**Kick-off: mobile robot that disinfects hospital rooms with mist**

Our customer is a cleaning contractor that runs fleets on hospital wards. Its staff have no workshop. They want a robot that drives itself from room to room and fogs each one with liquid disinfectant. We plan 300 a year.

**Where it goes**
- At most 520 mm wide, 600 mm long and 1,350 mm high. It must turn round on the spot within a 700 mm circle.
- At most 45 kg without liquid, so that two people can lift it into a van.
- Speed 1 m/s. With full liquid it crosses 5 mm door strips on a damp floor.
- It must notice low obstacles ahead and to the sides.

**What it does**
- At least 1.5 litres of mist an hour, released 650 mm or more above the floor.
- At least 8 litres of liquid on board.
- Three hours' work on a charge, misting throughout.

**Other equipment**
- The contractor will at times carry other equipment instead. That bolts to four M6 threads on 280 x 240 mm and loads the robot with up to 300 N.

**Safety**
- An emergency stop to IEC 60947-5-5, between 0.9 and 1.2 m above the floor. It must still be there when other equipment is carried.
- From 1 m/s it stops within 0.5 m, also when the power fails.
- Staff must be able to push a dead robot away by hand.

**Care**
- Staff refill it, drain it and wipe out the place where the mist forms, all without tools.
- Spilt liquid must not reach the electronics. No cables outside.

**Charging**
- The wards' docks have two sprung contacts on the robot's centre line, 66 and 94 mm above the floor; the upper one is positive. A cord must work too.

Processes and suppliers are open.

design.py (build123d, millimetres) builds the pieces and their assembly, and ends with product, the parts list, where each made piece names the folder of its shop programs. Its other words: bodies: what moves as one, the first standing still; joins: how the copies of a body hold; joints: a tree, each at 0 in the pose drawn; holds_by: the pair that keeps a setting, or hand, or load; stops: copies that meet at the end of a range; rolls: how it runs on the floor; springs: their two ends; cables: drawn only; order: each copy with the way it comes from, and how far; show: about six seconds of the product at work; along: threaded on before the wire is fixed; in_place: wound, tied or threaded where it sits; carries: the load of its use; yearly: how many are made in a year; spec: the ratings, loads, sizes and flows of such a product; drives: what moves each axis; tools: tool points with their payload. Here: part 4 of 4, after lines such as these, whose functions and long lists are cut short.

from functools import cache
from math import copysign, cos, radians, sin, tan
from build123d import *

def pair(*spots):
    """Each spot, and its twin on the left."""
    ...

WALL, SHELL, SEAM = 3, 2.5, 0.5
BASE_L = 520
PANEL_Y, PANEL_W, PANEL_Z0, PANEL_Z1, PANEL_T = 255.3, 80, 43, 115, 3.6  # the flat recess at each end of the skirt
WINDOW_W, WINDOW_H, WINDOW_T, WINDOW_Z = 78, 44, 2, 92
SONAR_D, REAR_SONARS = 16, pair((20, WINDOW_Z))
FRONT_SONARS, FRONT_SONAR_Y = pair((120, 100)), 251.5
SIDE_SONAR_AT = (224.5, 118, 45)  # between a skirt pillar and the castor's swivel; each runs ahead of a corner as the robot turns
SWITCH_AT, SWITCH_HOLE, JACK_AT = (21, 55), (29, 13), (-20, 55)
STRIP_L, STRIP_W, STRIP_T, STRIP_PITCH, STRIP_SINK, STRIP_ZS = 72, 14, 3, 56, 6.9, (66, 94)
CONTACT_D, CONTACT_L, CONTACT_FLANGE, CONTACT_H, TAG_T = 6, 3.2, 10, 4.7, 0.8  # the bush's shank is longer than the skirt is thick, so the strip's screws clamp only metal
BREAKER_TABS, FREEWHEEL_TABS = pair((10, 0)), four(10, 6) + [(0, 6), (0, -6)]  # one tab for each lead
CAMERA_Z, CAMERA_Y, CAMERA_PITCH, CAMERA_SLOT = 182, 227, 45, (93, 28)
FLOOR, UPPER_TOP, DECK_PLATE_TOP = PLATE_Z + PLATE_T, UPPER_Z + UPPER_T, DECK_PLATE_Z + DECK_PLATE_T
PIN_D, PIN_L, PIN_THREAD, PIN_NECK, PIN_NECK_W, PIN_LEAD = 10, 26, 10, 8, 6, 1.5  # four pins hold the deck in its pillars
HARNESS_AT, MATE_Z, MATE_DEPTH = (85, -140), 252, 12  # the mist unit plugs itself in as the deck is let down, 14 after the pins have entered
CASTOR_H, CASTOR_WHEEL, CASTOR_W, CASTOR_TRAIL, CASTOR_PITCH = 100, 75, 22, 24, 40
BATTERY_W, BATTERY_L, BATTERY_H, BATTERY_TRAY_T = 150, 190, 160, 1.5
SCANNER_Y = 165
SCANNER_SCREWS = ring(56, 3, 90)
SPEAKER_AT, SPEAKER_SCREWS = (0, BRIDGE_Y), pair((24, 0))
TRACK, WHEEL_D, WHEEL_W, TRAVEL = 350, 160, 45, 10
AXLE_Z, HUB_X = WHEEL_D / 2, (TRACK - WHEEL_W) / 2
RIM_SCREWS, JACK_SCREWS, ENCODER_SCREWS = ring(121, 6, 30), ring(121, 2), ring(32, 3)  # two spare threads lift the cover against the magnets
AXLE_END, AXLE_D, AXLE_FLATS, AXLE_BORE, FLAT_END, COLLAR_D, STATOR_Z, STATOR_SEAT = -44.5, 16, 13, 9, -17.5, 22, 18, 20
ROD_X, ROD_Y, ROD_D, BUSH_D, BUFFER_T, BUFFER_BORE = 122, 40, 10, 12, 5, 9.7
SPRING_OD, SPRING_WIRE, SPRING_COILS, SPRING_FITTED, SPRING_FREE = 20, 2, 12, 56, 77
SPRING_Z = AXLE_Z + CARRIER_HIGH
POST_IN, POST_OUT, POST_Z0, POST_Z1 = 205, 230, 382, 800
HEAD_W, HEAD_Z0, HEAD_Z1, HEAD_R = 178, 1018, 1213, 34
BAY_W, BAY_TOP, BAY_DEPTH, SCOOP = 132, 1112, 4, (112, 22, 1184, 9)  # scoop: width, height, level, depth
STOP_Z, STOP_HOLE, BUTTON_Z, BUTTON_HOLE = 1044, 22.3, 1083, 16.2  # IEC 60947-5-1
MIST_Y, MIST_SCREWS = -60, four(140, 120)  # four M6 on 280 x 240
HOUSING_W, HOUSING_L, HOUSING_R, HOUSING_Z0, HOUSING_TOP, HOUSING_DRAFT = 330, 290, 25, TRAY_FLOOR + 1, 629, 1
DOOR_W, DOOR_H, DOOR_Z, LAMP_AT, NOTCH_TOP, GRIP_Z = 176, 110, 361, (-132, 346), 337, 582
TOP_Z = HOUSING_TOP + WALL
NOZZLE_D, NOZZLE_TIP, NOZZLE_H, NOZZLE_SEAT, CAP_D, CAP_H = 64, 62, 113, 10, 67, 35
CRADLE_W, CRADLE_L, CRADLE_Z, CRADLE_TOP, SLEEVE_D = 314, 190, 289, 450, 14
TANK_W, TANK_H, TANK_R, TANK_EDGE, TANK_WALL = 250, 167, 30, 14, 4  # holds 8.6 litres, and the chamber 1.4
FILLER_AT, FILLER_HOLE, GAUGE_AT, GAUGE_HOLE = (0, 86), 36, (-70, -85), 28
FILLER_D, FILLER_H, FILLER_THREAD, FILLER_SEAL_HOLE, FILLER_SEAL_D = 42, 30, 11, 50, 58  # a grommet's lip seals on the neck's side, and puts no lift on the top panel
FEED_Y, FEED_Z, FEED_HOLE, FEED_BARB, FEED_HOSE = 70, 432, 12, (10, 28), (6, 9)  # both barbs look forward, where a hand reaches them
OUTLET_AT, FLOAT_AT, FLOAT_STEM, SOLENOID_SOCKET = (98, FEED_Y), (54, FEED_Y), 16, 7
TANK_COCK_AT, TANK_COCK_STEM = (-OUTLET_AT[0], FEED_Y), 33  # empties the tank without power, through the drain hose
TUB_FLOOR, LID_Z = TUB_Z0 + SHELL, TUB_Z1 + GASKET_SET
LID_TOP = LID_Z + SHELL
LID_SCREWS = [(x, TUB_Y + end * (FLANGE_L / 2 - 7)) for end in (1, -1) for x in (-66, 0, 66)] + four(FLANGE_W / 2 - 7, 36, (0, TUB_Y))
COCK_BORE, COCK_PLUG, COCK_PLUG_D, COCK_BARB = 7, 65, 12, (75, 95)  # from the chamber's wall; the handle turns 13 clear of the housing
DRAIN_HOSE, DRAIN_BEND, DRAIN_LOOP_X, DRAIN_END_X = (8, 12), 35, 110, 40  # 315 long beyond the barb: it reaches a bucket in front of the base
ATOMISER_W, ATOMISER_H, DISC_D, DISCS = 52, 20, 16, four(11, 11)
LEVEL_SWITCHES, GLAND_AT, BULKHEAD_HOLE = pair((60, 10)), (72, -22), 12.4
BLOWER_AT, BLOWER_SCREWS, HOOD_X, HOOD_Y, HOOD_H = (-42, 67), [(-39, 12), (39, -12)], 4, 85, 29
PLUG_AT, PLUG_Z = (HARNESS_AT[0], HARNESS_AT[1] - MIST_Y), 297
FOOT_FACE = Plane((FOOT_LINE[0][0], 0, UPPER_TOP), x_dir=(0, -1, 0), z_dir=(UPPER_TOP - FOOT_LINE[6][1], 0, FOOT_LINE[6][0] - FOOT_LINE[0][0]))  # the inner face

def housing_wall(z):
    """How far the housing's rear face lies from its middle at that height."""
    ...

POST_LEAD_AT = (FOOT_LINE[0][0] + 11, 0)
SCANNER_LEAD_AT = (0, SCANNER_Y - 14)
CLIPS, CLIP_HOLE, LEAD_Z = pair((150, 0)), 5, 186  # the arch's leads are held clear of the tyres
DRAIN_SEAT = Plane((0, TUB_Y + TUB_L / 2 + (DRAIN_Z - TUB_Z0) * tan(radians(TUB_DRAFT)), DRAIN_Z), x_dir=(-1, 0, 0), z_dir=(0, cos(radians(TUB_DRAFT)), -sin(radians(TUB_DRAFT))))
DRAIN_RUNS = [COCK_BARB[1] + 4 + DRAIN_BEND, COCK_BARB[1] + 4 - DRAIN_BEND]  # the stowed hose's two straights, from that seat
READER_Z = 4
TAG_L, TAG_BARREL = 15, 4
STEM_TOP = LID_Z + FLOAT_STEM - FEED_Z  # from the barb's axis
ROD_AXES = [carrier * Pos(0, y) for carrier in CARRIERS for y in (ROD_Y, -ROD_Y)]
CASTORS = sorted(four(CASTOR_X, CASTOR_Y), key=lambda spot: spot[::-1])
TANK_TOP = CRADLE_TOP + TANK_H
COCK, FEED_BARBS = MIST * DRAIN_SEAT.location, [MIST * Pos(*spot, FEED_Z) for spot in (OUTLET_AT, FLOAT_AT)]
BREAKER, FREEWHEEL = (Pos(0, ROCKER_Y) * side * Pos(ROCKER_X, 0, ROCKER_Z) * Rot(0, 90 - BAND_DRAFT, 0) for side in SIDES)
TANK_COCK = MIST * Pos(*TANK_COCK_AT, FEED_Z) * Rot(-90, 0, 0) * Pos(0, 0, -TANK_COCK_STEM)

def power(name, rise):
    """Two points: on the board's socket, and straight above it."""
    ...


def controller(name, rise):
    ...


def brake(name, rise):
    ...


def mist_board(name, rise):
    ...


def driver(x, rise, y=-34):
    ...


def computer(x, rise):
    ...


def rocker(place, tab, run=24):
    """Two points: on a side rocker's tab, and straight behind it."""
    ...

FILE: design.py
def cable(d, colour, corners, start_on=None, fixed_corners=0):
    """A cable through corners, each rounded to 3.2 diameters; its first points may ride on another body."""
    points = [Vector(corner) for corner in corners]
    ways = [(b - a).normalized() for a, b in zip(points, points[1:])]
    through = [(points[0], ways[0])]
    for corner, before, after in zip(points[1:], ways, ways[1:]):
        reach = 3.2 * d * tan(radians(before.get_angle(after) / 2))
        through += [(corner - before * reach, before), (corner + after * reach, after)]
    through.append((points[-1], ways[-1]))
    return {"d": d, "finish": f"{colour} rubber",
            "through": [[start_on if k < fixed_corners else "frame", [round(v, 2) for v in point], [round(v, 3) for v in way]] for k, (point, way) in enumerate(through)]}


def twin(colour, corners, d=1.5, lean=1, side=-1):
    """Two wires side by side: out and back. The coloured one is plus or the signal, and lies on its pin's side of the socket, left (-1) or right (1)."""
    return [cable(d, shade, [(x + shift, y + lean * shift, z) for x, y, z in corners]) for shade, shift in ((colour, side * d / 2), ("black", -side * d / 2))]


MOTOR_LANE, CROSS_LANE, END_LANE, SOCKET_TAIL = 82, 105, 222, UPPER_TOP - 22  # beside the battery, between it and a bridge, beyond a bridge
TAG_Y = PANEL_Y - CONTACT_H - TAG_BARREL / 2
BATTERY_SOCKET_Z = FLOOR + BATTERY_TRAY_T + BATTERY_H - 25


def motor_lead(side, body, rest):
    """Out of the hollow axle, then a loose loop. It is threaded before its plug is fitted; its sheath ends in the bore, and the cores go on through the slot."""
    def hub(z, r):
        return (side * (HUB_X + z), 0, AXLE_Z + r)
    return [cable(8, "black", [hub(-4, 0), (side * MOTOR_LANE, 0, AXLE_Z), (side * MOTOR_LANE, 0, 140), *rest], body, 3),
            cable(5, "yellow", [hub(-4, 0), hub(5.5, 0), hub(STATOR_Z, 19)], body, 4), cable(1.5, "grey", [hub(-4, 3), hub(READER_Z + 1, 3), hub(READER_Z + 1, 20)], body, 4)]


def down_the_arch(side):
    """Corners from the head's floor, along the core, down a post and its foot, to under the upper plate."""
    return [(side * x, y, z) for x, y, z in [(30, 17.7, 972), (150, 17.7, 972), (211, 17.7, 932), (211, 17.7, 830), (219, 17.7, 780), (219, 17.7, 700), (214, 0, 480),
                                             (214, 0, 362), (193, 0, 332), (POST_LEAD_AT[0], 0, LEAD_Z), (100, 0, LEAD_Z)]]


def in_mist(x, y, z):
    return (x, y + MIST_Y, z)


def made(material, finish, *names, **words):
    return {name: {"folder": name.lower().replace(" ", "_"), "material": material, "finish": finish, **words} for name in names}


def bought(what, *names, **words):
    return {name: {"bought": what, **words} for name in names}


def thread(male, d, pitch, z0, z1, x=0, y=0):
    return {"male": male, "d": d, "pitch": pitch, "from": [x, y, z0], "to": [x, y, z1]}


def copies(name, first, last=None):
    """Name-1 to Name-first, or Name-first to Name-last."""
    return [f"{name}-{k}" for k in (range(first, last + 1) if last else range(1, first + 1))]


def share(name, count, k):
    """The k-th batch of so many copies."""
    return copies(name, (k - 1) * count + 1, k * count)


def put(names, way=None, travel=40):
    return {"put": [names] if isinstance(names, str) else names, **({"from": list(way), "travel": travel} if way else {})}


ABOVE, BELOW, BEHIND, AHEAD = (0, 0, 1), (0, 0, -1), (0, -1, 0), (0, 1, 0)
LEFT_RIGHT = [(1, "left", -1), (2, "right", 1)]
CASTOR_NAMES = ["rear left", "rear right", "front left", "front right"]
DRAIN_WAY, HOUSING_WAY = tuple(DRAIN_SEAT.z_dir), (0, -cos(radians(HOUSING_DRAFT)), sin(radians(HOUSING_DRAFT)))


def against(way):
    return tuple(-v for v in way)


def under_the_arch(name, lift):
    """Slid in from behind, and let down."""
    return {"put": [name], "path": [[0, 0, lift], [0, -BASE_L - 20, 0]]}


def wheel_steps(k, name, side):
    out, inward = (side, 0, 0), (-side, 0, 0)
    return [
        {"group": f"{name} stator", "steps": [put(f"Axle-{k}"), put(f"Stator-{k}", out, 60), put(f"Encoder reader-{k}", inward, 80), put(share("Encoder screw", 3, k), inward),
                                              put(f"Wave washer-{k}", out)]},
        {"group": f"{name} drum", "steps": [put(f"Drum-{k}"), put([f"Drum bearing inner ring-{k}", f"Drum bearing outer ring-{k}"], inward, 60), put(f"Magnet ring-{k}", inward, 50), put(f"Tyre-{k}", out, 70)]},
        {"group": f"{name} cover", "steps": [put(f"Side cover-{k}"), put([f"Cover bearing inner ring-{k}", f"Cover bearing outer ring-{k}"], out), put(f"Lip seal-{k}", inward), put(f"Encoder ring-{k}", out)]},
        {"group": f"{name} carrier", "steps": [put(f"Wheel carrier-{k}"), put(share("Upper bush", 2, k), ABOVE), put(share("Lower bush", 2, k), BELOW)]},
        # A press tool holds axle and drum in line while the stator enters the magnets
        {"group": f"{name} wheel", "steps": [put(f"@{name} drum"), put(f"@{name} stator", inward, 70), put(f"@{name} cover", inward, 70), put(share("Rim screw", 6, k), inward),
                                             put(f"@{name} carrier", inward, 50), put(f"Axle clamp-{k}", inward), put(share("Clamp screw", 2, k), BELOW, 50)]},
        put(f"@{name} wheel", ABOVE, 220)]


def bridge_steps(k, name):
    castors = [put([f"Castor {part}-{n}" for part in ("plate", "fork", "wheel")], BELOW) for n in (2 * k - 1, 2 * k)]
    return [{"group": f"{name} bridge", "steps": [put(f"Castor bridge-{k}"), put(share("Standoff", 4, k), BELOW), put(share("Castor nut", 8, k), ABOVE),
                                                *castors, put(share("Castor screw", 8, k), BELOW, 20), put(share("Corner spacer", 2, k), ABOVE), put(share("Bridge screw", 2, k), BELOW)]},
            put(f"@{name} bridge", ABOVE, 220)]


# Electrics
# Battery rail, 25.6 V (29.2 V on charge), 30 A fuse, 4 mm2: battery -> 30 A breaker in the band's left side, which isolates it from outside -> power board.
#   The charging strips (the upper one is plus) and the rear socket each feed it through a diode of their own, so neither is live from the other, and a 7.5 A fuse. The controller senses both, and doesn't drive with the cord in.
# Drive rail, 25.6 V, 16 A at full power, 4 mm2: power board's relay -> servo driver -> each hub motor, by one lead of 3 x 1.5 mm2 and 7 screened signal cores (Hall sensors, encoder).
#   The controller charges the rail through 9.4 ohm before it closes the relay, and reads the rail back: if it stays up with the relay off, the robot won't start.
# Stop: one break contact of the button opens the driver's quick-stop input, which brakes in 0.5 s (100 N, what the tyres give on a damp floor); the driver is set to 1 m/s at most.
#   The other feeds the relay's coil; a capacitor holds it for 0.6 to 1.5 s, then it cuts the drives and the mist, whatever the controller does.
# Brake: the brake board's relays hang on the drive rail (1 A fuse). When it falls under about 14 V, their break contacts short each motor's windings: 170 N for each m/s.
#   The full robot then stops from 1 m/s in 0.3 m. Like others of its kind it has no holding brake: it creeps at 0.25 m/s on a 1:12 ramp, and is parked on level floor.
# Freewheel: the switch in the band's right side opens two phases of each motor ahead of the brake board, without power; the robot is then pushed with about 15 N.
#   Its auxiliary contact lies in the quick-stop loop, so the robot doesn't drive until the brake is back in.
# Mist rail, 25.6 V, 5 A, 7.5 A fuse, behind the same relay: -> deck socket -> mist plug -> mist board -> atomiser, blower, solenoid valve, two level switches, tank gauge, lamp.
#   The valve is shut without power, and by the high level switch; it opens only to mist.
# Logic rail, 12 V, 3 A (2.5 A drawn), from the power board's converter behind the power switch: -> computer -> scanner, depth camera, screen (USB) and speaker;
#   -> controller board (5 V and 3.3 V) -> eight sonars, start button, stop sense.
# CAN: controller board -> servo driver -> deck socket -> mist board. Serial: controller board -> computer.
# Plugs: on the power board and the mist board no two are alike in series and pin count, so no lead fits another's socket; spare ways stay empty.
# A cable has a core for each wired way of its plug, and a twin is two single wires; neighbours are tied into looms, and the ties are left out
CABLES = [
    cable(4.5, "red", [(-3.6, -BATTERY_L / 2 - 6, BATTERY_SOCKET_Z), (-3.6, -122, BATTERY_SOCKET_Z), *rocker(BREAKER, BREAKER_TABS[1])[::-1]]),
    cable(4.5, "red", rocker(BREAKER, BREAKER_TABS[0]) + [(x - 3.6, y, z) for x, y, z in power("battery", 152)[::-1]]),
    cable(4.5, "black", [(3.6, -BATTERY_L / 2 - 6, BATTERY_SOCKET_Z), (3.6, -132, BATTERY_SOCKET_Z), *[(x + 3.6, y, z) for x, y, z in power("battery", 152)[::-1]]]),
    *twin("red", power("drives", 162) + driver(45, 162)[::-1], 4.5, -1),
    *motor_lead(-1, "left carrier", [(-MOTOR_LANE, -60, 160), (-MOTOR_LANE, -112, 180), (20, -112, 180), *driver(15, 180)[::-1]]),
    *motor_lead(1, "right carrier", [(MOTOR_LANE, -60, 160), *driver(-15, 178)[::-1]]),
    *[lead for x, name, tabs, lane in ((15, "left", FREEWHEEL_TABS[1:4:2], 40), (-15, "right", FREEWHEEL_TABS[0:4:2], 96))
      for lead in (cable(6, "yellow", driver(x - 7, rocker(FREEWHEEL, tabs[1])[1][2]) + rocker(FREEWHEEL, tabs[1])[::-1]),
                   cable(6, "yellow", rocker(FREEWHEEL, tabs[0]) + [(lane, -CROSS_LANE, 155), (lane, -CROSS_LANE, 72), *brake(name, 72)[::-1]]))],
    cable(3.5, "red", power("brake", 145) + [(-42, -CROSS_LANE, 145), (-42, -CROSS_LANE, 62), *brake("coils", 62)[::-1]]),
    cable(3.5, "orange", power("quick stop", 176) + rocker(FREEWHEEL, FREEWHEEL_TABS[4])[::-1]),
    cable(3.5, "orange", rocker(FREEWHEEL, FREEWHEEL_TABS[5]) + driver(40, 176, 34)[::-1]),
    cable(5, "black", [(-10, 16, STOP_Z), (-30, 17.7, STOP_Z), *down_the_arch(-1), (-100, -90, LEAD_Z), *power("head", LEAD_Z)[::-1]]),
    cable(2.5, "grey", [(0, 7, BUTTON_Z), (0, 17, BUTTON_Z), (0, 17, STOP_Z + 10)]),
    cable(5, "black", [(0, 44.8, BAY_TOP + 10), (0, 25, BAY_TOP + 10), (30, 17.7, 1075), *down_the_arch(1), (100, 112, LEAD_Z), *computer(50, LEAD_Z)[::-1]]),
    cable(4, "grey", [(*SCANNER_LEAD_AT, UPPER_TOP - 6), (*SCANNER_LEAD_AT, 176), *computer(25, 176)[::-1]]),
    cable(4, "blue", [(0, CAMERA_Y - 8, CAMERA_Z), (0, 195, CAMERA_Z), *computer(0, CAMERA_Z)[::-1]]),
    cable(5, "red", power("computer", 194) + [(-84, -110, 194), (-84, 85, 194), *computer(-50, 194)[::-1]]),
    cable(5, "yellow", power("controller", 194) + [(40, -165, 194), (84, -100, 194), (84, 100, 194), *controller("power", 194)[::-1]]),
    cable(4, "green", driver(0, 160, 34) + [(118, -150, 160), (92, -90, 166), (92, 100, 166), *controller("can", 166)[::-1]]),
    cable(4, "blue", controller("computer", 175) + [(0, 113, 175), (-80, 113, 175), *computer(-25, 175)[::-1]]),
    cable(6, "red", power("mist", 169) + [(HARNESS_AT[0] - 3, HARNESS_AT[1], z) for z in (169, SOCKET_TAIL)]),
    cable(4, "green", driver(-45, 160) + [(HARNESS_AT[0] + 3.5, HARNESS_AT[1], z) for z in (160, SOCKET_TAIL)]),
    *[cable(3, "grey", [(x, WINDOW_T * -1 - PANEL_Y + 20, z), (x, -END_LANE, z), (x, -END_LANE, high), (lane + 30, -200, high), (lane + 30, -110, high), (lane, -70, high), (lane, 100, high), *controller(name, high)[::-1]])
      for (x, z), name, lane, high in zip(REAR_SONARS, ("sonar 1", "sonar 2"), (98, 103), (194, 198))],
    *[cable(3, "grey", [(x, FRONT_SONAR_Y - 20, z), (x, END_LANE - 1, z), (x, END_LANE - 1, 168), *controller(name, 168)[::-1]]) for (x, z), name in zip(FRONT_SONARS, ("sonar 4", "sonar 3"))],
    # The side sonars' leads rise between mudguard and bridge; the rear ones run forward over the mudguards
    *[cable(3, "grey", [(side * (SIDE_SONAR_AT[0] - 20), end * SIDE_SONAR_AT[1], SIDE_SONAR_AT[2]), (side * 190, end * SIDE_SONAR_AT[1], SIDE_SONAR_AT[2]),
                        (side * 168, end * 98, 70), (side * 168, end * 98, high), *way, *controller(name, high)[::-1]])
      for side, end, name, high, way in ((1, 1, "sonar 5", 150, []), (-1, 1, "sonar 6", 165, [(-160, 161, 165)]),
                                         (1, -1, "sonar 7", 197, [(168, 98, 197)]), (-1, -1, "sonar 8", 197, [(-168, 98, 197), (-160, 179, 197)]))],
    *[cable(3, colour, [(TAG_L - STRIP_PITCH / 2, TAG_Y, z), (shift, TAG_Y, z), (shift, 226, low), (shift, CROSS_LANE, low), (-84, CROSS_LANE, low), (-84, shift - CROSS_LANE, low),
                        (-84 - shift, shift - CROSS_LANE, 145 - shift), *[(x - shift, y, h) for x, y, h in power("dock", 145 - shift)[::-1]]])
      for z, colour, low, shift in zip(STRIP_ZS, ("black", "red"), (68, 73), (2, -2))],
    cable(3.5, "red", [(JACK_AT[0], 13 - PANEL_Y, JACK_AT[1]), (JACK_AT[0], -END_LANE, JACK_AT[1]), (-50, -END_LANE, 155), *power("socket", 155)[::-1]]),
    cable(3.5, "black", [(SWITCH_AT[0] - 8, 24 - PANEL_Y, SWITCH_AT[1]), (SWITCH_AT[0] - 8, 2 - END_LANE, SWITCH_AT[1]), (5, 2 - END_LANE, 150), *power("switch", 150)[::-1]]),
    *twin("red", [(-8, SPEAKER_AT[1], FLOOR + 18), (-8, SPEAKER_AT[1], 60), (-110, CROSS_LANE - 10, 60), (-110, CROSS_LANE - 10, 170), *computer(-56, 170)[::-1]]),
    *[cable(d, colour, [(HARNESS_AT[0], HARNESS_AT[1] + shift, PLUG_Z - SHELL + 12), (HARNESS_AT[0], HARNESS_AT[1] + shift, 340), *mist_board(name, 340)[::-1]])
      for d, colour, name, shift in ((6, "red", "supply", 3), (4, "green", "bus", -3.5))],
    # A slack loop on the chamber's floor lets the atomiser come out onto the deck
    cable(4, "black", mist_board("atomiser", 439) + [in_mist(*GLAND_AT, 439), *[in_mist(x, y, TUB_FLOOR + 12) for x, y in (GLAND_AT, (GLAND_AT[0], 88), (0, 88), (0, ATOMISER_W / 2))]]),
    *[wire for colour, shift in (("red", 2), ("yellow", -2))  # the blower's supply, and its speed and tacho wires
      for wire in twin(colour, [(x + shift, y, z) for x, y, z in mist_board("blower", 431 + shift)] + [in_mist(x, y, z + shift) for x, y, z in ((-48, -40, 431), (-48, 15, 431), (-48, 32.6, LID_TOP + 12))], side=1)],
    *[wire for (x, y), name, high in zip(LEVEL_SWITCHES, ("low", "high"), (424, 418))
      for wire in twin("white", mist_board(name, high) + [in_mist(x, -45, high), in_mist(x, y, high), in_mist(x, y, LID_Z + 11)])],
    *twin("blue", mist_board("valve", FEED_Z) + [in_mist(FLOAT_AT[0], -55, FEED_Z), in_mist(FLOAT_AT[0], FEED_Y - FEED_BARB[0] - 30, FEED_Z)]),
    cable(3, "grey", mist_board("gauge", 380) + [in_mist(-138, -105, 380), in_mist(-138, -105, TANK_TOP + 3), in_mist(GAUGE_AT[0] - 17, GAUGE_AT[1] - 5, TANK_TOP + 3)]),
    *twin("red", mist_board("lamp", 365) + [in_mist(LAMP_AT[0], -85, 365), in_mist(LAMP_AT[0], -108, LAMP_AT[1]), in_mist(LAMP_AT[0], 17 - housing_wall(LAMP_AT[1]), LAMP_AT[1])]),
]

WHITE, BLACK, DARK = "#e9e8e4 plastic", "#161718 plastic", "#34383a plastic"
HUB_MOTOR, BLOWER = "frameless outer-rotor motor 114 x 26 with three Hall sensors, 24 V 200 W 4.7 N m", "coated brushless blower motor with scroll 75 x 25, 24 V 6 W, with speed encoder"
PLASTIC_NUT = {"material": "PP", "finish": "white plastic"}
DRAIN_COCK = "quarter-turn drain cock M12 with 8 mm barb, PP, with FKM washer"
ELBOW_COCK = "spin-weld quarter-turn elbow cock with 8 mm barb, HDPE"
STAINLESS, DARK_STAINLESS = {"finish": "stainless steel"}, {"material": "stainless steel 304", "finish": "black"}  # screws that the mist settles on

product = {
    "name": "Mist disinfection mobile robot",
    "yearly": 300,
    "pieces": {
        **made("mild steel S235", "black paint", "Bottom plate"),
        **made("mild steel S235", "zinc steel", "Castor bridge", "Battery tray", "Camera bracket", "Axle clamp", "Crossbar core", "Head mast"),
        **made("free-cutting steel 11SMnPb30", "zinc steel", "Spacer", "Corner spacer", "Bridge prop", "Deck pin"),
        **made("hardened shaft steel", "chrome", "Guide rod"),
        **made("steel C45", "blackened steel", "Axle"),
        **made("spring steel", "zinc steel", "Spring"),
        **made("aluminium 5052-H32", "aluminium", "Upper plate", "Deck plate", "Tank cradle", "Tank strap", "Mudguard"),
        **made("aluminium 6061-T6", "aluminium", "Skirt pillar", "Deck sleeve", "Wheel carrier", "Drum", "Side cover"),
        **made("aluminium 6061-T6", "#1b1c1d paint", "Deck pillar", "Post foot", "Post", "Corner post"),
        **made("aluminium 5052-H32", "#1b1c1d paint", "Foot cover"),
        **made("brass C260", "nickel", "Charging strip"),
        **made("brass C360", "nickel", "Contact bush"),
        **made("stainless steel 316", "stainless steel", "Port cover"),
        **made("acetal (POM)", "white plastic", "Spring guide"),
        **made("ABS", "#232625 plastic", "Rear skirt", "Front skirt"),
        **made("ABS", DARK, "Top panel"),
        **made("ABS", BLACK, "Top cover", "Deck cover", "Rear yoke", "Front yoke"),
        **made("ABS", WHITE, "Rear band", "Front band", "Crown", "Head back", "Head front", "Mist housing", "Filter door", "Service door"),
        **made("PC", "#0a0a0c plastic", "Rear window"),
        **made("PP", WHITE, "Drip tray", "Chamber", "Chamber lid", "Duct", "Downpipe", "Collar", "Nozzle", "Nozzle cap"),
        **made("HDPE", "#dfe3dc plastic", "Tank"),
        **made("silicone", "white rubber", "Duct seal"),
        **made("foam", "grey foam", "Lid gasket", "Port gasket", "Tank pad", "Air filter", "Screen tape"),  # silicone sponge, EPDM sponge, open-cell PU and acrylic foam
        **made("FR4", "green", "Power board", "Controller board", "Brake board", "Mist board"),
        **bought(HUB_MOTOR, "Stator", finish="copper", material="steel", grams=1050, threads=[thread(False, 3, 0.5, STATOR_Z, STATOR_Z + 8, *spot) for spot in ENCODER_SCREWS]),
        **bought(HUB_MOTOR, "Magnet ring", finish="steel", material="steel", grams=345),
        **bought("incremental magnetic encoder reader, 4096 counts", "Encoder reader", finish="green plastic", material="FR4", grams=12),
        **bought("magnetic encoder ring 42 x 56", "Encoder ring", finish="black", material="ferrite", grams=10),
        **bought("solid rubber tyre 160 x 45", "Tyre", finish="#2a2a2a rubber", material="rubber", grams=360),
        **bought("BEARING 6002", "Drum bearing inner ring", "Drum bearing outer ring"),
        **bought("BEARING 6003", "Cover bearing inner ring", "Cover bearing outer ring"),
        **bought("wave spring washer 15 x 20, 2 high when free, 60 N at 1", "Wave washer", finish="steel", material="spring steel", grams=0.5),
        **bought("shaft lip seal 17 x 28 x 5, NBR", "Lip seal", finish="black rubber", material="rubber NBR", grams=4),
        **bought("polymer flanged bush 10 x 12 x 15", "Upper bush", "Lower bush", finish="#55585a plastic", material="acetal (POM)", grams=1),
        **bought("rubber buffer ring 15 x 5 for a rod of 10", "Rebound buffer", "Bump buffer", finish="black rubber", material="rubber NBR", grams=1),
        **bought("rubber grommet, 14 bore, for a hole of 18", "Grommet", finish="black rubber", material="rubber NBR", grams=1),
        **bought("rubber grommet for a pipe of 20 and a hole of 25", "Pipe grommet", finish="black rubber", material="rubber EPDM", grams=2),
        **bought("rubber lip grommet for a pipe of 42 and a hole of 50", "Filler seal", finish="black rubber", material="rubber EPDM", grams=6),
        **bought("silicone grommet, 3 bore, for a hole of 6", "Atomiser grommet", finish="white rubber", material="silicone", grams=0.3),
        **bought("self-adhesive closed-cell EPDM sponge strip 12 x 3", "Foot seal", finish="black foam", material="foam", grams=1),
        **bought("self-adhesive warning label 55 x 30, printed behind PC film: no leaning, no pulling", "Arch label", finish="#f2c200 plastic", material="PC", grams=1),
        **bought("ISO2338 3x10", "Pillar dowel"),
        **bought("DIN6799 8", "Retaining ring"),
        **bought("swivel castor 75 mm, ball race, polyurethane tread, 50 kg", "Castor plate", "Castor fork", finish="zinc steel", material="steel", grams=90),
        **bought("swivel castor 75 mm, ball race, polyurethane tread, 50 kg", "Castor wheel", finish="grey plastic", material="TPU", grams=95),
        **bought("LiFePO4 battery 25.6 V 25 Ah with protection board, thermistor and handle", "Battery", finish="#1769c9 plastic", material="PVC", grams=6000),
        **bought("webbing band 25 mm with buckle", "Battery belt", finish="grey fabric", material="webbing", grams=25, flexible=True),
        **bought("dual hub servo driver 24 V, 2 x 15 A, 30 A peak, CAN, quick-stop input", "Servo driver", finish="black paint", material="aluminium", grams=430),
        **bought("navigation computer 12 V 15 W with fan and IMU", "Computer", finish="#3a3d40 paint", material="aluminium", grams=520),
        **bought("speaker 8 ohm 3 W", "Speaker", finish="black plastic", material="ABS", grams=35),
        **bought("laser scanner 360 degrees 20 m, 5 V, with motor and encoder", "Laser scanner", finish="black plastic", material="ABS", grams=120,
                 threads=[thread(False, 3, 0.5, 0, 7, *spot) for spot in SCANNER_SCREWS]),
        **bought("laser scanner 360 degrees 20 m, 5 V, with motor and encoder", "Scanner head", finish="black plastic", material="ABS", grams=70),
        **bought("depth camera 90 x 25 x 25, USB, with glass front", "Depth camera", finish="#202225 paint", material="aluminium", grams=72,
                 threads=[thread(False, 3, 0.5, 0, 6, *spot) for spot in pair((CAMERA_PITCH / 2, 0))]),
        **bought("ultrasonic sensor 40 kHz 5 V in a rubber sleeve", "Sonar", finish="black rubber", material="rubber", grams=10),
        **bought("touch screen 10.1 inch, 1280 x 800, USB-C, 5 W", "Screen", finish="#0d1420 plastic", material="glass", grams=380),
        **bought("rocker switch 30 V 10 A", "Power switch", finish="white plastic", material="PA6", grams=10),
        **bought("splash-proof rocker switch with thermal circuit breaker, 32 V 30 A", "Battery breaker", finish="white plastic", material="PA6", grams=35),
        **bought("splash-proof rocker switch, four poles 30 V 15 A and an auxiliary contact", "Freewheel switch", finish="white plastic", material="PA6", grams=40),
        **bought("crimp ring terminal M3, 1.5 mm2, tinned", "Ring tag", finish="tin", material="copper", grams=1),
        **bought("JACK 5.5x2.1", "Charging socket"),
        **bought("ISO4035 M8x1", "Socket nut"),
        **bought("emergency stop button 22 mm, latching, two break contacts", "Stop button", finish="#c8281e plastic", material="PA6", grams=35, threads=[thread(True, 22, 1, 0, -14)]),
        **bought("panel nut M22 x 1", "Stop button nut", material="PA6", finish="black plastic", grams=2, threads=[thread(False, 22, 1, 0, 5)]),
        **bought("push button 16 mm, 24 V", "Start button", finish="stainless steel", material="stainless steel 304", grams=15, threads=[thread(True, 16, 1, 0, -12)]),
        **bought("panel nut M16 x 1", "Button nut", material="stainless steel 304", finish="stainless steel", grams=3, threads=[thread(False, 16, 1, 0, 3)]),
        **bought("sealed keyed blind-mate panel plug M16 with D-flat, 4 poles, 10 A", "Mist plug", finish="black plastic", material="PA6", grams=20, threads=[thread(True, 16, 1, 0, 12)]),
        **bought("sealed keyed blind-mate panel socket M16 with D-flat, 4 poles, 10 A, floating 1.5 mm", "Deck socket", finish="black plastic", material="PA6", grams=25, threads=[thread(True, 16, 1, 0, -12)]),
        **bought("submersible ultrasonic atomiser, four discs 1.7 MHz, 24 V 110 W, 1.8 L/h, with thermal cut-out", "Atomiser", finish="stainless steel", material="stainless steel 316", grams=300),
        **bought(BLOWER, "Blower", finish="black plastic", material="PBT-GF30", grams=60),
        **bought(BLOWER, "Blower wheel", finish="#3a3d40 plastic", material="PBT-GF30", grams=25),
        **bought("float valve M12, PP and silicone, with FKM washer", "Float valve", **PLASTIC_NUT, grams=18, threads=[thread(True, 12, 1.5, 0, FLOAT_STEM)]),
        **bought("direct-acting solenoid valve, normally closed, 24 V 3 W, PP and FKM, with union nut M12 and 6 mm barb", "Solenoid valve", **PLASTIC_NUT, grams=70,
                 threads=[thread(False, 12, 1.5, STEM_TOP - SOLENOID_SOCKET, STEM_TOP)]),
        **bought("reed chain level sensor 150 mm, 0 to 190 ohm, PP, in a rubber plug", "Tank gauge", finish="black rubber", material="rubber FKM", grams=30),
        **bought("reed float level switch M12, long stem, PP, with FKM washer", "Low level switch", **PLASTIC_NUT, grams=12, threads=[thread(True, 12, 1.5, 0, 11)]),
        **bought("reed float level switch M12, short stem, PP, with FKM washer", "High level switch", **PLASTIC_NUT, grams=10, threads=[thread(True, 12, 1.5, 0, 11)]),
        **bought(DRAIN_COCK, "Drain valve", **PLASTIC_NUT, grams=12, threads=[thread(True, 12, 1.5, 0, -10)]),
        **bought(DRAIN_COCK, "Drain handle", **PLASTIC_NUT, grams=3),
        **bought(ELBOW_COCK, "Tank cock", finish="white plastic", material="HDPE", grams=11),
        **bought(ELBOW_COCK, "Tank cock handle", finish="white plastic", material="HDPE", grams=3),
        **bought("silicone hose 8 x 12", "Drain hose", finish="clear", material="silicone", grams=24),
        **bought("spring band hose clip 12 mm", "Drain clip", finish="stainless steel", material="stainless spring steel 301", grams=1),
        **bought("lock nut M12 x 1.5, PP", "Lock nut", **PLASTIC_NUT, grams=1, threads=[thread(False, 12, 1.5, 0, 5)]),
        **bought("panel lamp 12 mm, 24 V 0.3 W", "Mist lamp", finish="#9fb39c plastic", material="PC", grams=4, threads=[thread(True, 12, 1.5, 0, -10)]),
        **bought("silicone hose 6 x 9", "Feed hose", finish="clear", material="silicone", grams=5),
        **bought("spin-weld hose elbow 6 mm, HDPE", "Tank outlet", finish="white plastic", material="HDPE", grams=4),
        **bought("spin-weld filler neck 42 mm, HDPE", "Filler neck", finish="white plastic", material="HDPE", grams=18, threads=[thread(True, FILLER_D, 3, FILLER_H - FILLER_THREAD, FILLER_H)]),
        **bought("vented screw cap 42 mm", "Filler cap", finish=DARK, material="PP", grams=14, threads=[thread(False, FILLER_D, 3, 0, FILLER_THREAD)]),
        **bought("spring band hose clip 9 mm", "Hose clip", finish="stainless steel", material="stainless spring steel 301", grams=1),
        **bought("fir-tree stand-off cable clip for 5 mm, nylon", "Cable clip", finish="black plastic", material="PA6", grams=1),
        **bought("GLAND M12", "Cable gland"),
        **bought("MAGNET 8x3", "Housing magnet"),  # each pair pulls about 7 N; the doors weigh 0.6 and 1 N
        **bought("MAGNET 8x1.5", "Door magnet"),
        **bought("STANDOFF M3x12", "Standoff"),
        **bought("CLINCH M4", "Strap nut", "Tray nut"),
        **bought("CLINCH M5", "Castor nut"),
        **bought("CLINCH M6", "Deck nut"),
        **bought("ISO10511 M3", "Strip nut", "Lid nut", **STAINLESS),
        **bought("DIN137 M3", "Strip washer"),
        **bought("INSERT M4x6", "Port insert"),
        **bought("knurled thumb screw M4 x 8, DIN 464", "Thumb screw", **STAINLESS, material="stainless steel 304", grams=8, threads=[thread(True, 4, 0.7, 0, -8)]),
        # Screws that clamp metal are set with medium thread lock; those that pass through ABS have a dry nylon patch, as the liquid cracks it
        **bought("ISO4026 M5x6", "Deck set screw", **DARK_STAINLESS),
        **bought("ISO7380 M3x6", "Board screw", "Speaker screw", "Camera screw", "Unit screw"),
        **bought("ISO7380 M3x6", "Foot cover screw", **DARK_STAINLESS),
        **bought("ISO7380 M3x10", "Rim screw", "Scanner screw"),
        **bought("ISO7380 M3x12", "Lid screw", **STAINLESS),
        **bought("ISO7380 M3x20", "Encoder screw"),
        **bought("ISO7380 M4x8", "Tray screw", "Mudguard screw", "Bracket screw"),
        **bought("ISO7380 M4x8", "Head screw", "Crown screw", **DARK_STAINLESS),
        **bought("ISO7380 M4x10", "Pillar screw", "Skirt screw"),
        **bought("ISO7380 M4x10", "Strap screw", **STAINLESS),
        **bought("ISO7380 M4x12", "Panel screw", **DARK_STAINLESS),
        **bought("ISO7380 M4x16", "Band screw"),
        **bought("ISO7380 M4x25", "Cover screw", **DARK_STAINLESS),
        **bought("ISO7380 M5x8", "Castor screw"),
        **bought("ISO7380 M5x10", "Mast screw"),
        **bought("ISO7380 M5x8", "Core screw", **DARK_STAINLESS),
        **bought("ISO7380 M5x12", "Post screw", **DARK_STAINLESS),
        **bought("ISO7380 M6x12", "Bottom screw", "Bridge screw", "Prop screw", "Deck pin screw"),
        **bought("ISO7380 M6x16", "Upper screw", "Deck pillar screw"),
        **bought("ISO4762 M6x16", "Foot screw"),
        **bought("ISO4762 M6x25", "Clamp screw"),
        **bought("ISO4762 M6x40", "Mist unit screw", **STAINLESS),
        **bought("flanged button head screw M5 x 12, ISO 7380-2", "Rod screw", finish="zinc steel", material="steel", grams=3, threads=[thread(True, 5, 0.8, 0, -12)]),
        **bought("ISO10642 M3x16", "Strip screw", **STAINLESS),
        **bought("ISO10642 M4x16", "Deck screw", **DARK_STAINLESS),
        **bought("TAPPING 2.9x9.5", "Mist board screw", "Chamber screw", "Blower screw", "Collar screw", finish="stainless steel"),
        **bought("TAPPING 2.9x13", "Yoke screw", finish="stainless steel"),
    },
    "bodies": {
        "frame": [],
        **{f"{name} carrier": [f"{piece}-{k}" for piece in ("Wheel carrier", "Axle clamp", "Axle", "Stator", "Encoder reader", "Wave washer", "Drum bearing inner ring", "Cover bearing inner ring")]
           + share("Upper bush", 2, k) + share("Lower bush", 2, k) + share("Clamp screw", 2, k) + share("Encoder screw", 3, k) for k, name, _ in LEFT_RIGHT},
        **{f"{name} wheel": [f"{piece}-{k}" for piece in ("Drum", "Tyre", "Magnet ring", "Side cover", "Encoder ring", "Lip seal", "Drum bearing outer ring", "Cover bearing outer ring")]
           + share("Rim screw", 6, k) for k, name, _ in LEFT_RIGHT},
        **{f"{name} castor fork": [f"Castor fork-{k}"] for k, name in enumerate(CASTOR_NAMES, 1)},
        **{f"{name} castor wheel": [f"Castor wheel-{k}"] for k, name in enumerate(CASTOR_NAMES, 1)},
        "scanner head": ["Scanner head-1"],
        "blower wheel": ["Blower wheel-1"],
        "drain handle": ["Drain handle-1"],
        "tank cock handle": ["Tank cock handle-1"],
    },
    "joins": [
        *[[f"{a}-{k}", f"{b}-{k}", how] for k in (1, 2) for a, b, how in (
            ("Stator", "Axle", "press"), ("Drum bearing outer ring", "Drum", "press"),
            ("Cover bearing outer ring", "Side cover", "press"), ("Lip seal", "Side cover", "press"), ("Magnet ring", "Drum", "glue"), ("Tyre", "Drum", "glue"),
            ("Encoder ring", "Side cover", "glue"), ("Tank pad", "Tank strap", "glue"), ("Foot seal", "Post foot", "glue"))],
        *[[f"Door magnet-{k}", f"Housing magnet-{k}", "magnet"] for k in range(1, 5)],
        *[[bush, f"Wheel carrier-{k}", "press"] for k in (1, 2) for bush in share("Upper bush", 2, k) + share("Lower bush", 2, k)],
        *[[f"{buffer}-{k}", f"Guide rod-{k}", "press"] for k in range(1, 5) for buffer in ("Rebound buffer", "Bump buffer")],
        # The nuts and standoffs clinch themselves into the sheet as they are pressed
        *[[nut, f"Castor bridge-{k}", "press"] for k in (1, 2) for nut in share("Standoff", 4, k) + share("Castor nut", 8, k)],
        *[[nut, "Bottom plate-1", "press"] for nut in copies("Tray nut", 4) + share("Standoff", 4, 3)],
        *[[grommet, "Upper plate-1", "press"] for grommet in copies("Grommet", 3)], *[[clip, "Upper plate-1", "snap"] for clip in copies("Cable clip", 2)],
        *[[f"Pipe grommet-{k}", held, "press"] for k, plate in ((1, "Bottom plate-1"), (2, "Upper plate-1")) for held in (plate, "Downpipe-1")],
        *[[f"Pillar dowel-{k}", f"Deck pillar-{k}", "press"] for k in range(1, 5)],
        *[[nut, "Deck plate-1", "press"] for nut in copies("Deck nut", 4)],
        *[[nut, "Tank cradle-1", "press"] for nut in copies("Strap nut", 4)],
        *[[nut, f"Tank strap-{k}", "press"] for k in (1, 2) for nut in share("Strap nut", 2, k + 2)],
        *[[sonar, f"{end} skirt-1", "press"] for k, end in ((1, "Rear"), (2, "Front"), (3, "Rear"), (4, "Front")) for sonar in share("Sonar", 2, k)],
        *[[belt, held, "tie"] for belt in copies("Battery belt", 2) for held in ("Battery-1", "Bottom plate-1")],
        ["Power switch-1", "Rear skirt-1", "snap"], ["Rear window-1", "Rear skirt-1", "glue"], ["Air filter-1", "Filter door-1", "press"],
        *[[magnet, "Mist housing-1", "glue"] for magnet in copies("Housing magnet", 4)],
        *[[magnet, door, "glue"] for k, door in ((1, "Filter door-1"), (2, "Service door-1")) for magnet in share("Door magnet", 2, k)],
        ["Battery breaker-1", "Rear band-1", "snap"], ["Freewheel switch-1", "Rear band-1", "snap"],
        *[[grommet, held, "press"] for grommet in copies("Atomiser grommet", 4) for held in ("Atomiser-1", "Chamber-1")],
        *[[insert, "Chamber-1", "press"] for insert in copies("Port insert", 4)], ["Port gasket-1", "Port cover-1", "glue"],
        ["Arch label-1", "Rear yoke-1", "glue"], ["Arch label-2", "Front yoke-1", "glue"],
        ["Screen tape-1", "Head front-1", "glue"], ["Screen-1", "Screen tape-1", "glue"],  # the tape's own adhesive
        ["Duct-1", "Chamber lid-1", "weld"], *[[fitting, "Tank-1", "weld"] for fitting in ("Tank outlet-1", "Tank cock-1", "Filler neck-1")], ["Nozzle cap-1", "Nozzle-1", "weld"],  # socket and spin welds
        ["Feed hose-1", "Solenoid valve-1", "press"], ["Feed hose-1", "Tank outlet-1", "press"], *[[clip, "Feed hose-1", "clamp"] for clip in copies("Hose clip", 2)],
        ["Drain hose-1", "Drain valve-1", "press"], ["Drain clip-1", "Drain hose-1", "clamp"], ["Tank gauge-1", "Tank-1", "press"], ["Filler seal-1", "Top panel-1", "press"],
    ],

    "joints": [
        *[{"name": f"{name} suspension", "type": "slide", "on": "frame", "moves": f"{name} carrier", "at": [side * ROD_X, ROD_Y, AXLE_Z], "axis": [0, 0, 1], "range": [-TRAVEL, TRAVEL]} for _, name, side in LEFT_RIGHT],
        *[{"name": f"{name} drive", "type": "hinge", "on": f"{name} carrier", "moves": f"{name} wheel", "at": [side * TRACK / 2, 0, AXLE_Z], "axis": [-1, 0, 0]} for _, name, side in LEFT_RIGHT],
        *[{"name": f"{name} swivel", "type": "hinge", "on": "frame", "moves": f"{name} castor fork", "at": [x, y, CASTOR_H - 10], "axis": [0, 0, 1]} for name, (x, y) in zip(CASTOR_NAMES, CASTORS)],
        *[{"name": f"{name} roll", "type": "hinge", "on": f"{name} castor fork", "moves": f"{name} castor wheel", "at": [x, y - CASTOR_TRAIL, CASTOR_WHEEL / 2], "axis": [-1, 0, 0]}
          for name, (x, y) in zip(CASTOR_NAMES, CASTORS)],
        {"name": "scan", "type": "hinge", "on": "frame", "moves": "scanner head", "at": [0, SCANNER_Y, UPPER_TOP + 23], "axis": [0, 0, 1]},
        {"name": "blower", "type": "hinge", "on": "frame", "moves": "blower wheel", "at": list(in_mist(*BLOWER_AT, LID_TOP + 8)), "axis": [0, 0, -1]},
        {"name": "drain cock", "type": "hinge", "on": "frame", "moves": "drain handle", "at": list((COCK * Pos(0, 0, COCK_PLUG)).position), "axis": list(DRAIN_SEAT.y_dir), "range": [0, 90],
         "holds_by": ["Drain valve-1", "Drain handle-1"]},
        {"name": "tank cock", "type": "hinge", "on": "frame", "moves": "tank cock handle", "at": list((TANK_COCK * Pos(0, 0, COCK_PLUG)).position), "axis": [0, 0, -1], "range": [0, 90],
         "holds_by": ["Tank cock-1", "Tank cock handle-1"]},
    ],
    "stops": [stop for k, name, _ in LEFT_RIGHT for stop in (
        {"joint": f"{name} suspension", "at": TRAVEL, "between": [f"Upper bush-{2 * k}", f"Bump buffer-{2 * k}"]},
        {"joint": f"{name} suspension", "at": -TRAVEL, "between": [f"Lower bush-{2 * k}", f"Rebound buffer-{2 * k}"]})],
    "springs": [{"copy": f"Spring-{k}", "from": ["left carrier" if k < 3 else "right carrier", [*tuple(axis.position)[:2], SPRING_Z]], "to": ["frame", [*tuple(axis.position)[:2], SPRING_Z + SPRING_FITTED]]}
                for k, axis in enumerate(ROD_AXES, 1)],
    "drives": [
        *[{"joint": f"{name} drive", "by": [f"Stator-{k}", f"Magnet ring-{k}"], "rated": 4.7, "peak": 12, "speed": 1080, "brake": False} for k, name, _ in LEFT_RIGHT],
        {"joint": "scan", "by": ["Laser scanner-1", "Scanner head-1"], "rated": 0.01, "peak": 0.02, "speed": 3600, "brake": False},
        {"joint": "blower", "by": ["Blower-1", "Blower wheel-1"], "rated": 0.01, "peak": 0.02, "speed": 21000, "brake": False},
    ],
    "rolls": {"along": [0, 1, 0], "wheels": [[f"{name} drive", f"Tyre-{k}"] for k, name, _ in LEFT_RIGHT] + [[f"{name} roll", f"Castor wheel-{k}"] for k, name in enumerate(CASTOR_NAMES, 1)]},
    "tools": [{"on": "Tank-1", "at": list(in_mist(60, 0, CRADLE_TOP + TANK_H / 2)), "payload_kg": 10}],
    "carries": [{"on": ["Deck cover-1"], "newtons": 300}],
    "cables": CABLES,
    "order": [
        put("Bottom plate-1"), put(copies("Tray nut", 4) + share("Standoff", 4, 3), BELOW), put("Pipe grommet-1", ABOVE),
        put(copies("Spacer", 4) + copies("Skirt pillar", 8) + copies("Bridge prop", 8) + copies("Guide rod", 4), ABOVE),
        put(copies("Bottom screw", 12) + copies("Pillar screw", 8), BELOW),
        put(["Speaker-1", "Brake board-1"], ABOVE), put(copies("Speaker screw", 2) + share("Board screw", 4, 3), ABOVE),
        *bridge_steps(1, "rear"), *bridge_steps(2, "front"),
        put(copies("Prop screw", 8), ABOVE),
        put("Battery tray-1", ABOVE), put(copies("Tray screw", 4), ABOVE),
        put(copies("Rebound buffer", 4), ABOVE, 190),
        *[step for side in LEFT_RIGHT for step in wheel_steps(*side)],
        put(copies("Rod screw", 4), BELOW),  # with the carriers on, so that the rods settle to their bushes
        put(copies("Bump buffer", 4), ABOVE, 100), put(copies("Spring", 4), ABOVE, 110), put(copies("Spring guide", 4), ABOVE, 90),
        put(copies("Retaining ring", 2), (1, 0, 0), 20), put(copies("Retaining ring", 3, 4), (-1, 0, 0), 20),
        put(copies("Mudguard", 2), ABOVE, 190), put(copies("Mudguard screw", 8), ABOVE),
        put(["Power board-1", "Controller board-1", "Servo driver-1", "Computer-1"], ABOVE), put(copies("Board screw", 8) + copies("Unit screw", 8), ABOVE),
        put("Battery-1", ABOVE, 200), {"put": copies("Battery belt", 2), "in_place": "tied"},  # the belts stay threaded; they are unbuckled from above
        *[{"group": f"pillar {k}", "steps": [put(f"Deck pillar-{k}"), put(f"Pillar dowel-{k}", BELOW)]} for k in range(1, 5)],
        {"group": "camera", "steps": [put("Camera bracket-1"), put("Depth camera-1", AHEAD), put(copies("Camera screw", 2), BEHIND)]},
        {"group": "upper plate", "steps": [
            put("Upper plate-1"), put(copies("Grommet", 3) + copies("Cable clip", 2), BELOW), put(copies("Post foot", 2) + ["Pipe grommet-2", "Deck socket-1"], ABOVE), put("Button nut-3", BELOW),
            *[put(f"@pillar {k}", ABOVE) for k in range(1, 5)], put(["Laser scanner-1", "Scanner head-1"], ABOVE),
            put(copies("Foot screw", 8) + copies("Deck pillar screw", 4) + copies("Scanner screw", 3), BELOW), put("@camera", BELOW), put(copies("Bracket screw", 2), BELOW)]},
        put("@upper plate", ABOVE, 60), put(copies("Upper screw", 8) + copies("Rod screw", 5, 8), ABOVE), put("Downpipe-1", ABOVE, 240),
        *[put(names, (side * FOOT_FACE.z_dir.X, 0, FOOT_FACE.z_dir.Z), 20) for k, _, side in LEFT_RIGHT for names in (f"Foot cover-{k}", share("Foot cover screw", 2, k))],
        *[step for k, _, side in LEFT_RIGHT for step in (put(f"Post-{k}", ABOVE, 60), put(share("Post screw", 4, k), (-side, 0, 0)))],
        put("Crossbar core-1", ABOVE, 100), *[put(share("Core screw", 2, k), (-side, 0, 0)) for k, _, side in LEFT_RIGHT],
        put("Head mast-1", ABOVE), put(copies("Mast screw", 2), ABOVE),
        put("Rear yoke-1", BEHIND, 60), put("Front yoke-1", AHEAD, 60), put(copies("Yoke screw", 6), AHEAD),
        put("Crown-1", ABOVE, 260), put(copies("Crown screw", 2), ABOVE),
        put("Arch label-1", BEHIND), put("Arch label-2", AHEAD),
        {"group": "head back", "steps": [put("Head back-1"), put(["Stop button-1", "Start button-1"], BEHIND, 50), put(["Stop button nut-1", "Button nut-1"], AHEAD, 50)]},
        put("@head back", BEHIND, 70), put(copies("Head screw", 4), BEHIND, 50), put("Head front-1", AHEAD), put(copies("Head screw", 5, 8), AHEAD, 60),
        put("Screen tape-1", AHEAD), put("Screen-1", AHEAD),
        # All that follows goes in, and comes out again, with the arch standing
        {"group": "rear skirt", "steps": [put("Rear skirt-1"), put(["Rear window-1", "Power switch-1", "Charging socket-1"], BEHIND), put(copies("Sonar", 2), BEHIND), *[put(f"Sonar-{4 + k}", (side, 0, 0)) for k, _, side in LEFT_RIGHT], put("Socket nut-1", AHEAD)]},
        {"group": "front skirt", "steps": [put("Front skirt-1"), put(copies("Charging strip", 2) + copies("Sonar", 3, 4), AHEAD), *[put(f"Sonar-{6 + k}", (side, 0, 0)) for k, _, side in LEFT_RIGHT], put(copies("Strip screw", 4), AHEAD),
                                           *[put(copies(name, count), BEHIND) for name, count in (("Contact bush", 4), ("Ring tag", 2), ("Strip washer", 4), ("Strip nut", 4))]]},
        put("@rear skirt", BEHIND, 280), put("@front skirt", AHEAD, 280), put(copies("Skirt screw", 8), ABOVE, 90),
        {"put": copies("Foot seal", 2), "in_place": "wound"},
        {"group": "rear band", "steps": [put("Rear band-1"), put("Battery breaker-1", tuple(Plane(BREAKER).z_dir), 60), put("Freewheel switch-1", tuple(Plane(FREEWHEEL).z_dir), 60)]},
        put("@rear band", BEHIND, 280), put("Front band-1", AHEAD, 280), put(copies("Band screw", 8), ABOVE),
        under_the_arch("Top cover-1", 60), put(copies("Cover screw", 4), ABOVE),
        {"group": "lid", "steps": [
            put("Chamber lid-1"), put(["Duct-1", "Cable gland-1"], ABOVE), put(["Float valve-1", "Low level switch-1", "High level switch-1", "Lock nut-4"], BELOW), put(copies("Lock nut", 3), ABOVE),
            put(["Blower-1", "Blower wheel-1"], ABOVE), put(copies("Blower screw", 2), ABOVE), put("Solenoid valve-1", ABOVE)]},
        {"group": "drain hose", "steps": [put("Drain hose-1"), put("Drain clip-1", against(DRAIN_WAY), 20)]},
        {"group": "feed hose", "steps": [put("Feed hose-1"), put(copies("Hose clip", 2), BEHIND, 20)]},
        {"group": "atomiser", "steps": [put("Atomiser-1"), put(copies("Atomiser grommet", 4), ABOVE)]},
        {"group": "chamber", "steps": [
            put("Chamber-1"), put(copies("Port insert", 4), AHEAD), put(["Drain valve-1", "Drain handle-1"], DRAIN_WAY), put("Lock nut-5", against(DRAIN_WAY), 12), put("@drain hose", DRAIN_WAY),
            {"put": ["@atomiser"], "path": [[0, 0, 27], [0, 220, 0]]},  # through the port, as in service
            put("Lid gasket-1", ABOVE), put("@lid", ABOVE, 80),
            {"put": copies("Lid nut", 3), "path": [[0, 0, -3], [0, 30, 0]]}, put(copies("Lid nut", 4, len(LID_SCREWS)), BELOW, 110), put(copies("Lid screw", len(LID_SCREWS)), ABOVE)]},
        {"group": "wet tray", "steps": [
            put("Drip tray-1"), put("Mist plug-1", BELOW), put("Button nut-2", ABOVE), put("Mist board-1", ABOVE), put(copies("Mist board screw", 4), ABOVE),
            put("@chamber", ABOVE), put(copies("Chamber screw", 4), BELOW)]},
        {"group": "cradle", "steps": [put("Tank cradle-1"), put(copies("Strap nut", 4), BELOW)]},
        {"group": "tank", "steps": [put("Tank-1"), put("Tank outlet-1", BELOW), put(["Tank cock-1", "Tank cock handle-1"], BELOW), put("Filler neck-1", ABOVE), put("Tank gauge-1", ABOVE, 170)]},
        *[{"group": f"strap {k}", "steps": [put(f"Tank strap-{k}"), put([*share("Strap nut", 2, k + 2), f"Tank pad-{k}"], BELOW)]} for k in (1, 2)],
        {"group": "housing", "steps": [put("Mist housing-1"), put(["Mist lamp-1", *copies("Housing magnet", 2)], HOUSING_WAY), put("Lock nut-6", against(HOUSING_WAY)),
                                       put(copies("Housing magnet", 3, 4), AHEAD)]},
        {"group": "nozzle", "steps": [put("Nozzle-1"), put("Duct seal-1", BELOW), put("Collar-1", ABOVE, 130), put("Nozzle cap-1", ABOVE), put("Top panel-1", BELOW), put(copies("Collar screw", 3), BELOW),
                                      put("Filler seal-1", ABOVE)]},
        {"group": "deck", "steps": [
            put("Deck plate-1"), put(copies("Deck nut", 4) + copies("Deck pin", 4), BELOW), put(copies("Deck pin screw", 4), ABOVE),
            put("Deck cover-1", ABOVE), put(copies("Deck screw", 4) + copies("Deck sleeve", 4), ABOVE),
            put("@wet tray", ABOVE, 70), put("@cradle", ABOVE, 400), put(copies("Corner post", 4), ABOVE), put(copies("Mist unit screw", 4), ABOVE, 90),
            put("@tank", ABOVE, 260), put("@strap 1", ABOVE, 240), put("@strap 2", ABOVE, 240), put(copies("Strap screw", 4), ABOVE), put("@feed hose", AHEAD, 60),
            put("@housing", ABOVE, 400), put("@nozzle", ABOVE, 70), put(copies("Panel screw", 4) + ["Filler cap-1"], ABOVE)]},
        under_the_arch("@deck", PIN_L + 4), *[put([f"Deck set screw-{k}", f"Deck set screw-{k + 2}"], (side, 0, 0), 120) for k, side in ((1, 1), (2, -1))],
        {"group": "door", "steps": [put("Filter door-1"), put([*copies("Door magnet", 2), "Air filter-1"], against(HOUSING_WAY))]},
        put("@door", HOUSING_WAY),
        {"group": "port cover", "steps": [put("Port cover-1"), put("Port gasket-1", BEHIND)]},
        {"put": ["@port cover"], "path": [[0, 20, 0], [0, 0, 15], [0, 200, 0]]}, put(copies("Thumb screw", 4), AHEAD),
        {"group": "service door", "steps": [put("Service door-1"), put(copies("Door magnet", 3, 4), BEHIND)]},
        {"put": ["@service door"], "path": [[0, 0, 50], [0, 200, 0]]},
    ],
    "show": [
        {"move": {"scan": 360, "blower": 720}, "seconds": 0.7, "steady": True},
        {"move": {"roll": 600, "scan": 1440, "blower": 2880}, "seconds": 2},
        {"move": {"left suspension": 6, "right suspension": 6, "roll": 640, "scan": 1620, "blower": 3240}, "seconds": 0.4},
        {"move": {"left suspension": 0, "right suspension": 0, "roll": 680, "scan": 1800, "blower": 3600}, "seconds": 0.4},
        {"move": {**{f"{name} swivel": 180 for name in CASTOR_NAMES}, "roll": 600, "scan": 2160, "blower": 4320}, "seconds": 0.8},
        {"move": {"roll": 0, "scan": 3240, "blower": 6480}, "seconds": 2},
    ],
    "spec": {
        "size": [2 * POST_OUT, BASE_L, HEAD_Z1], "volts": 25.6, "watts": 170, "run_hours": 3,
        "grams": 40000,
        "flows": [{"of": "air", "bar": 0.002, "in": list(in_mist(*BLOWER_AT, LID_TOP + 22)), "out": list(in_mist(0, 0, TOP_Z + NOZZLE_H)), "bore": 10},
                  {"of": "water", "bar": 0.01, "in": list((COCK * Pos(0, 0, -6)).position), "out": list((COCK * Pos(-DRAIN_END_X - 5, 0, DRAIN_RUNS[1])).position),
                   "open": {"drain cock": 90}, "shut": {"drain cock": 0}, "bore": 5},
                  {"of": "water", "bar": 0.02, "in": list(in_mist(*TANK_COCK_AT, CRADLE_TOP)), "out": list((TANK_COCK * Pos(0, 0, COCK_BARB[1] - 4)).position),
                   "open": {"tank cock": 90}, "shut": {"tank cock": 0}, "bore": 5}],
    },
}
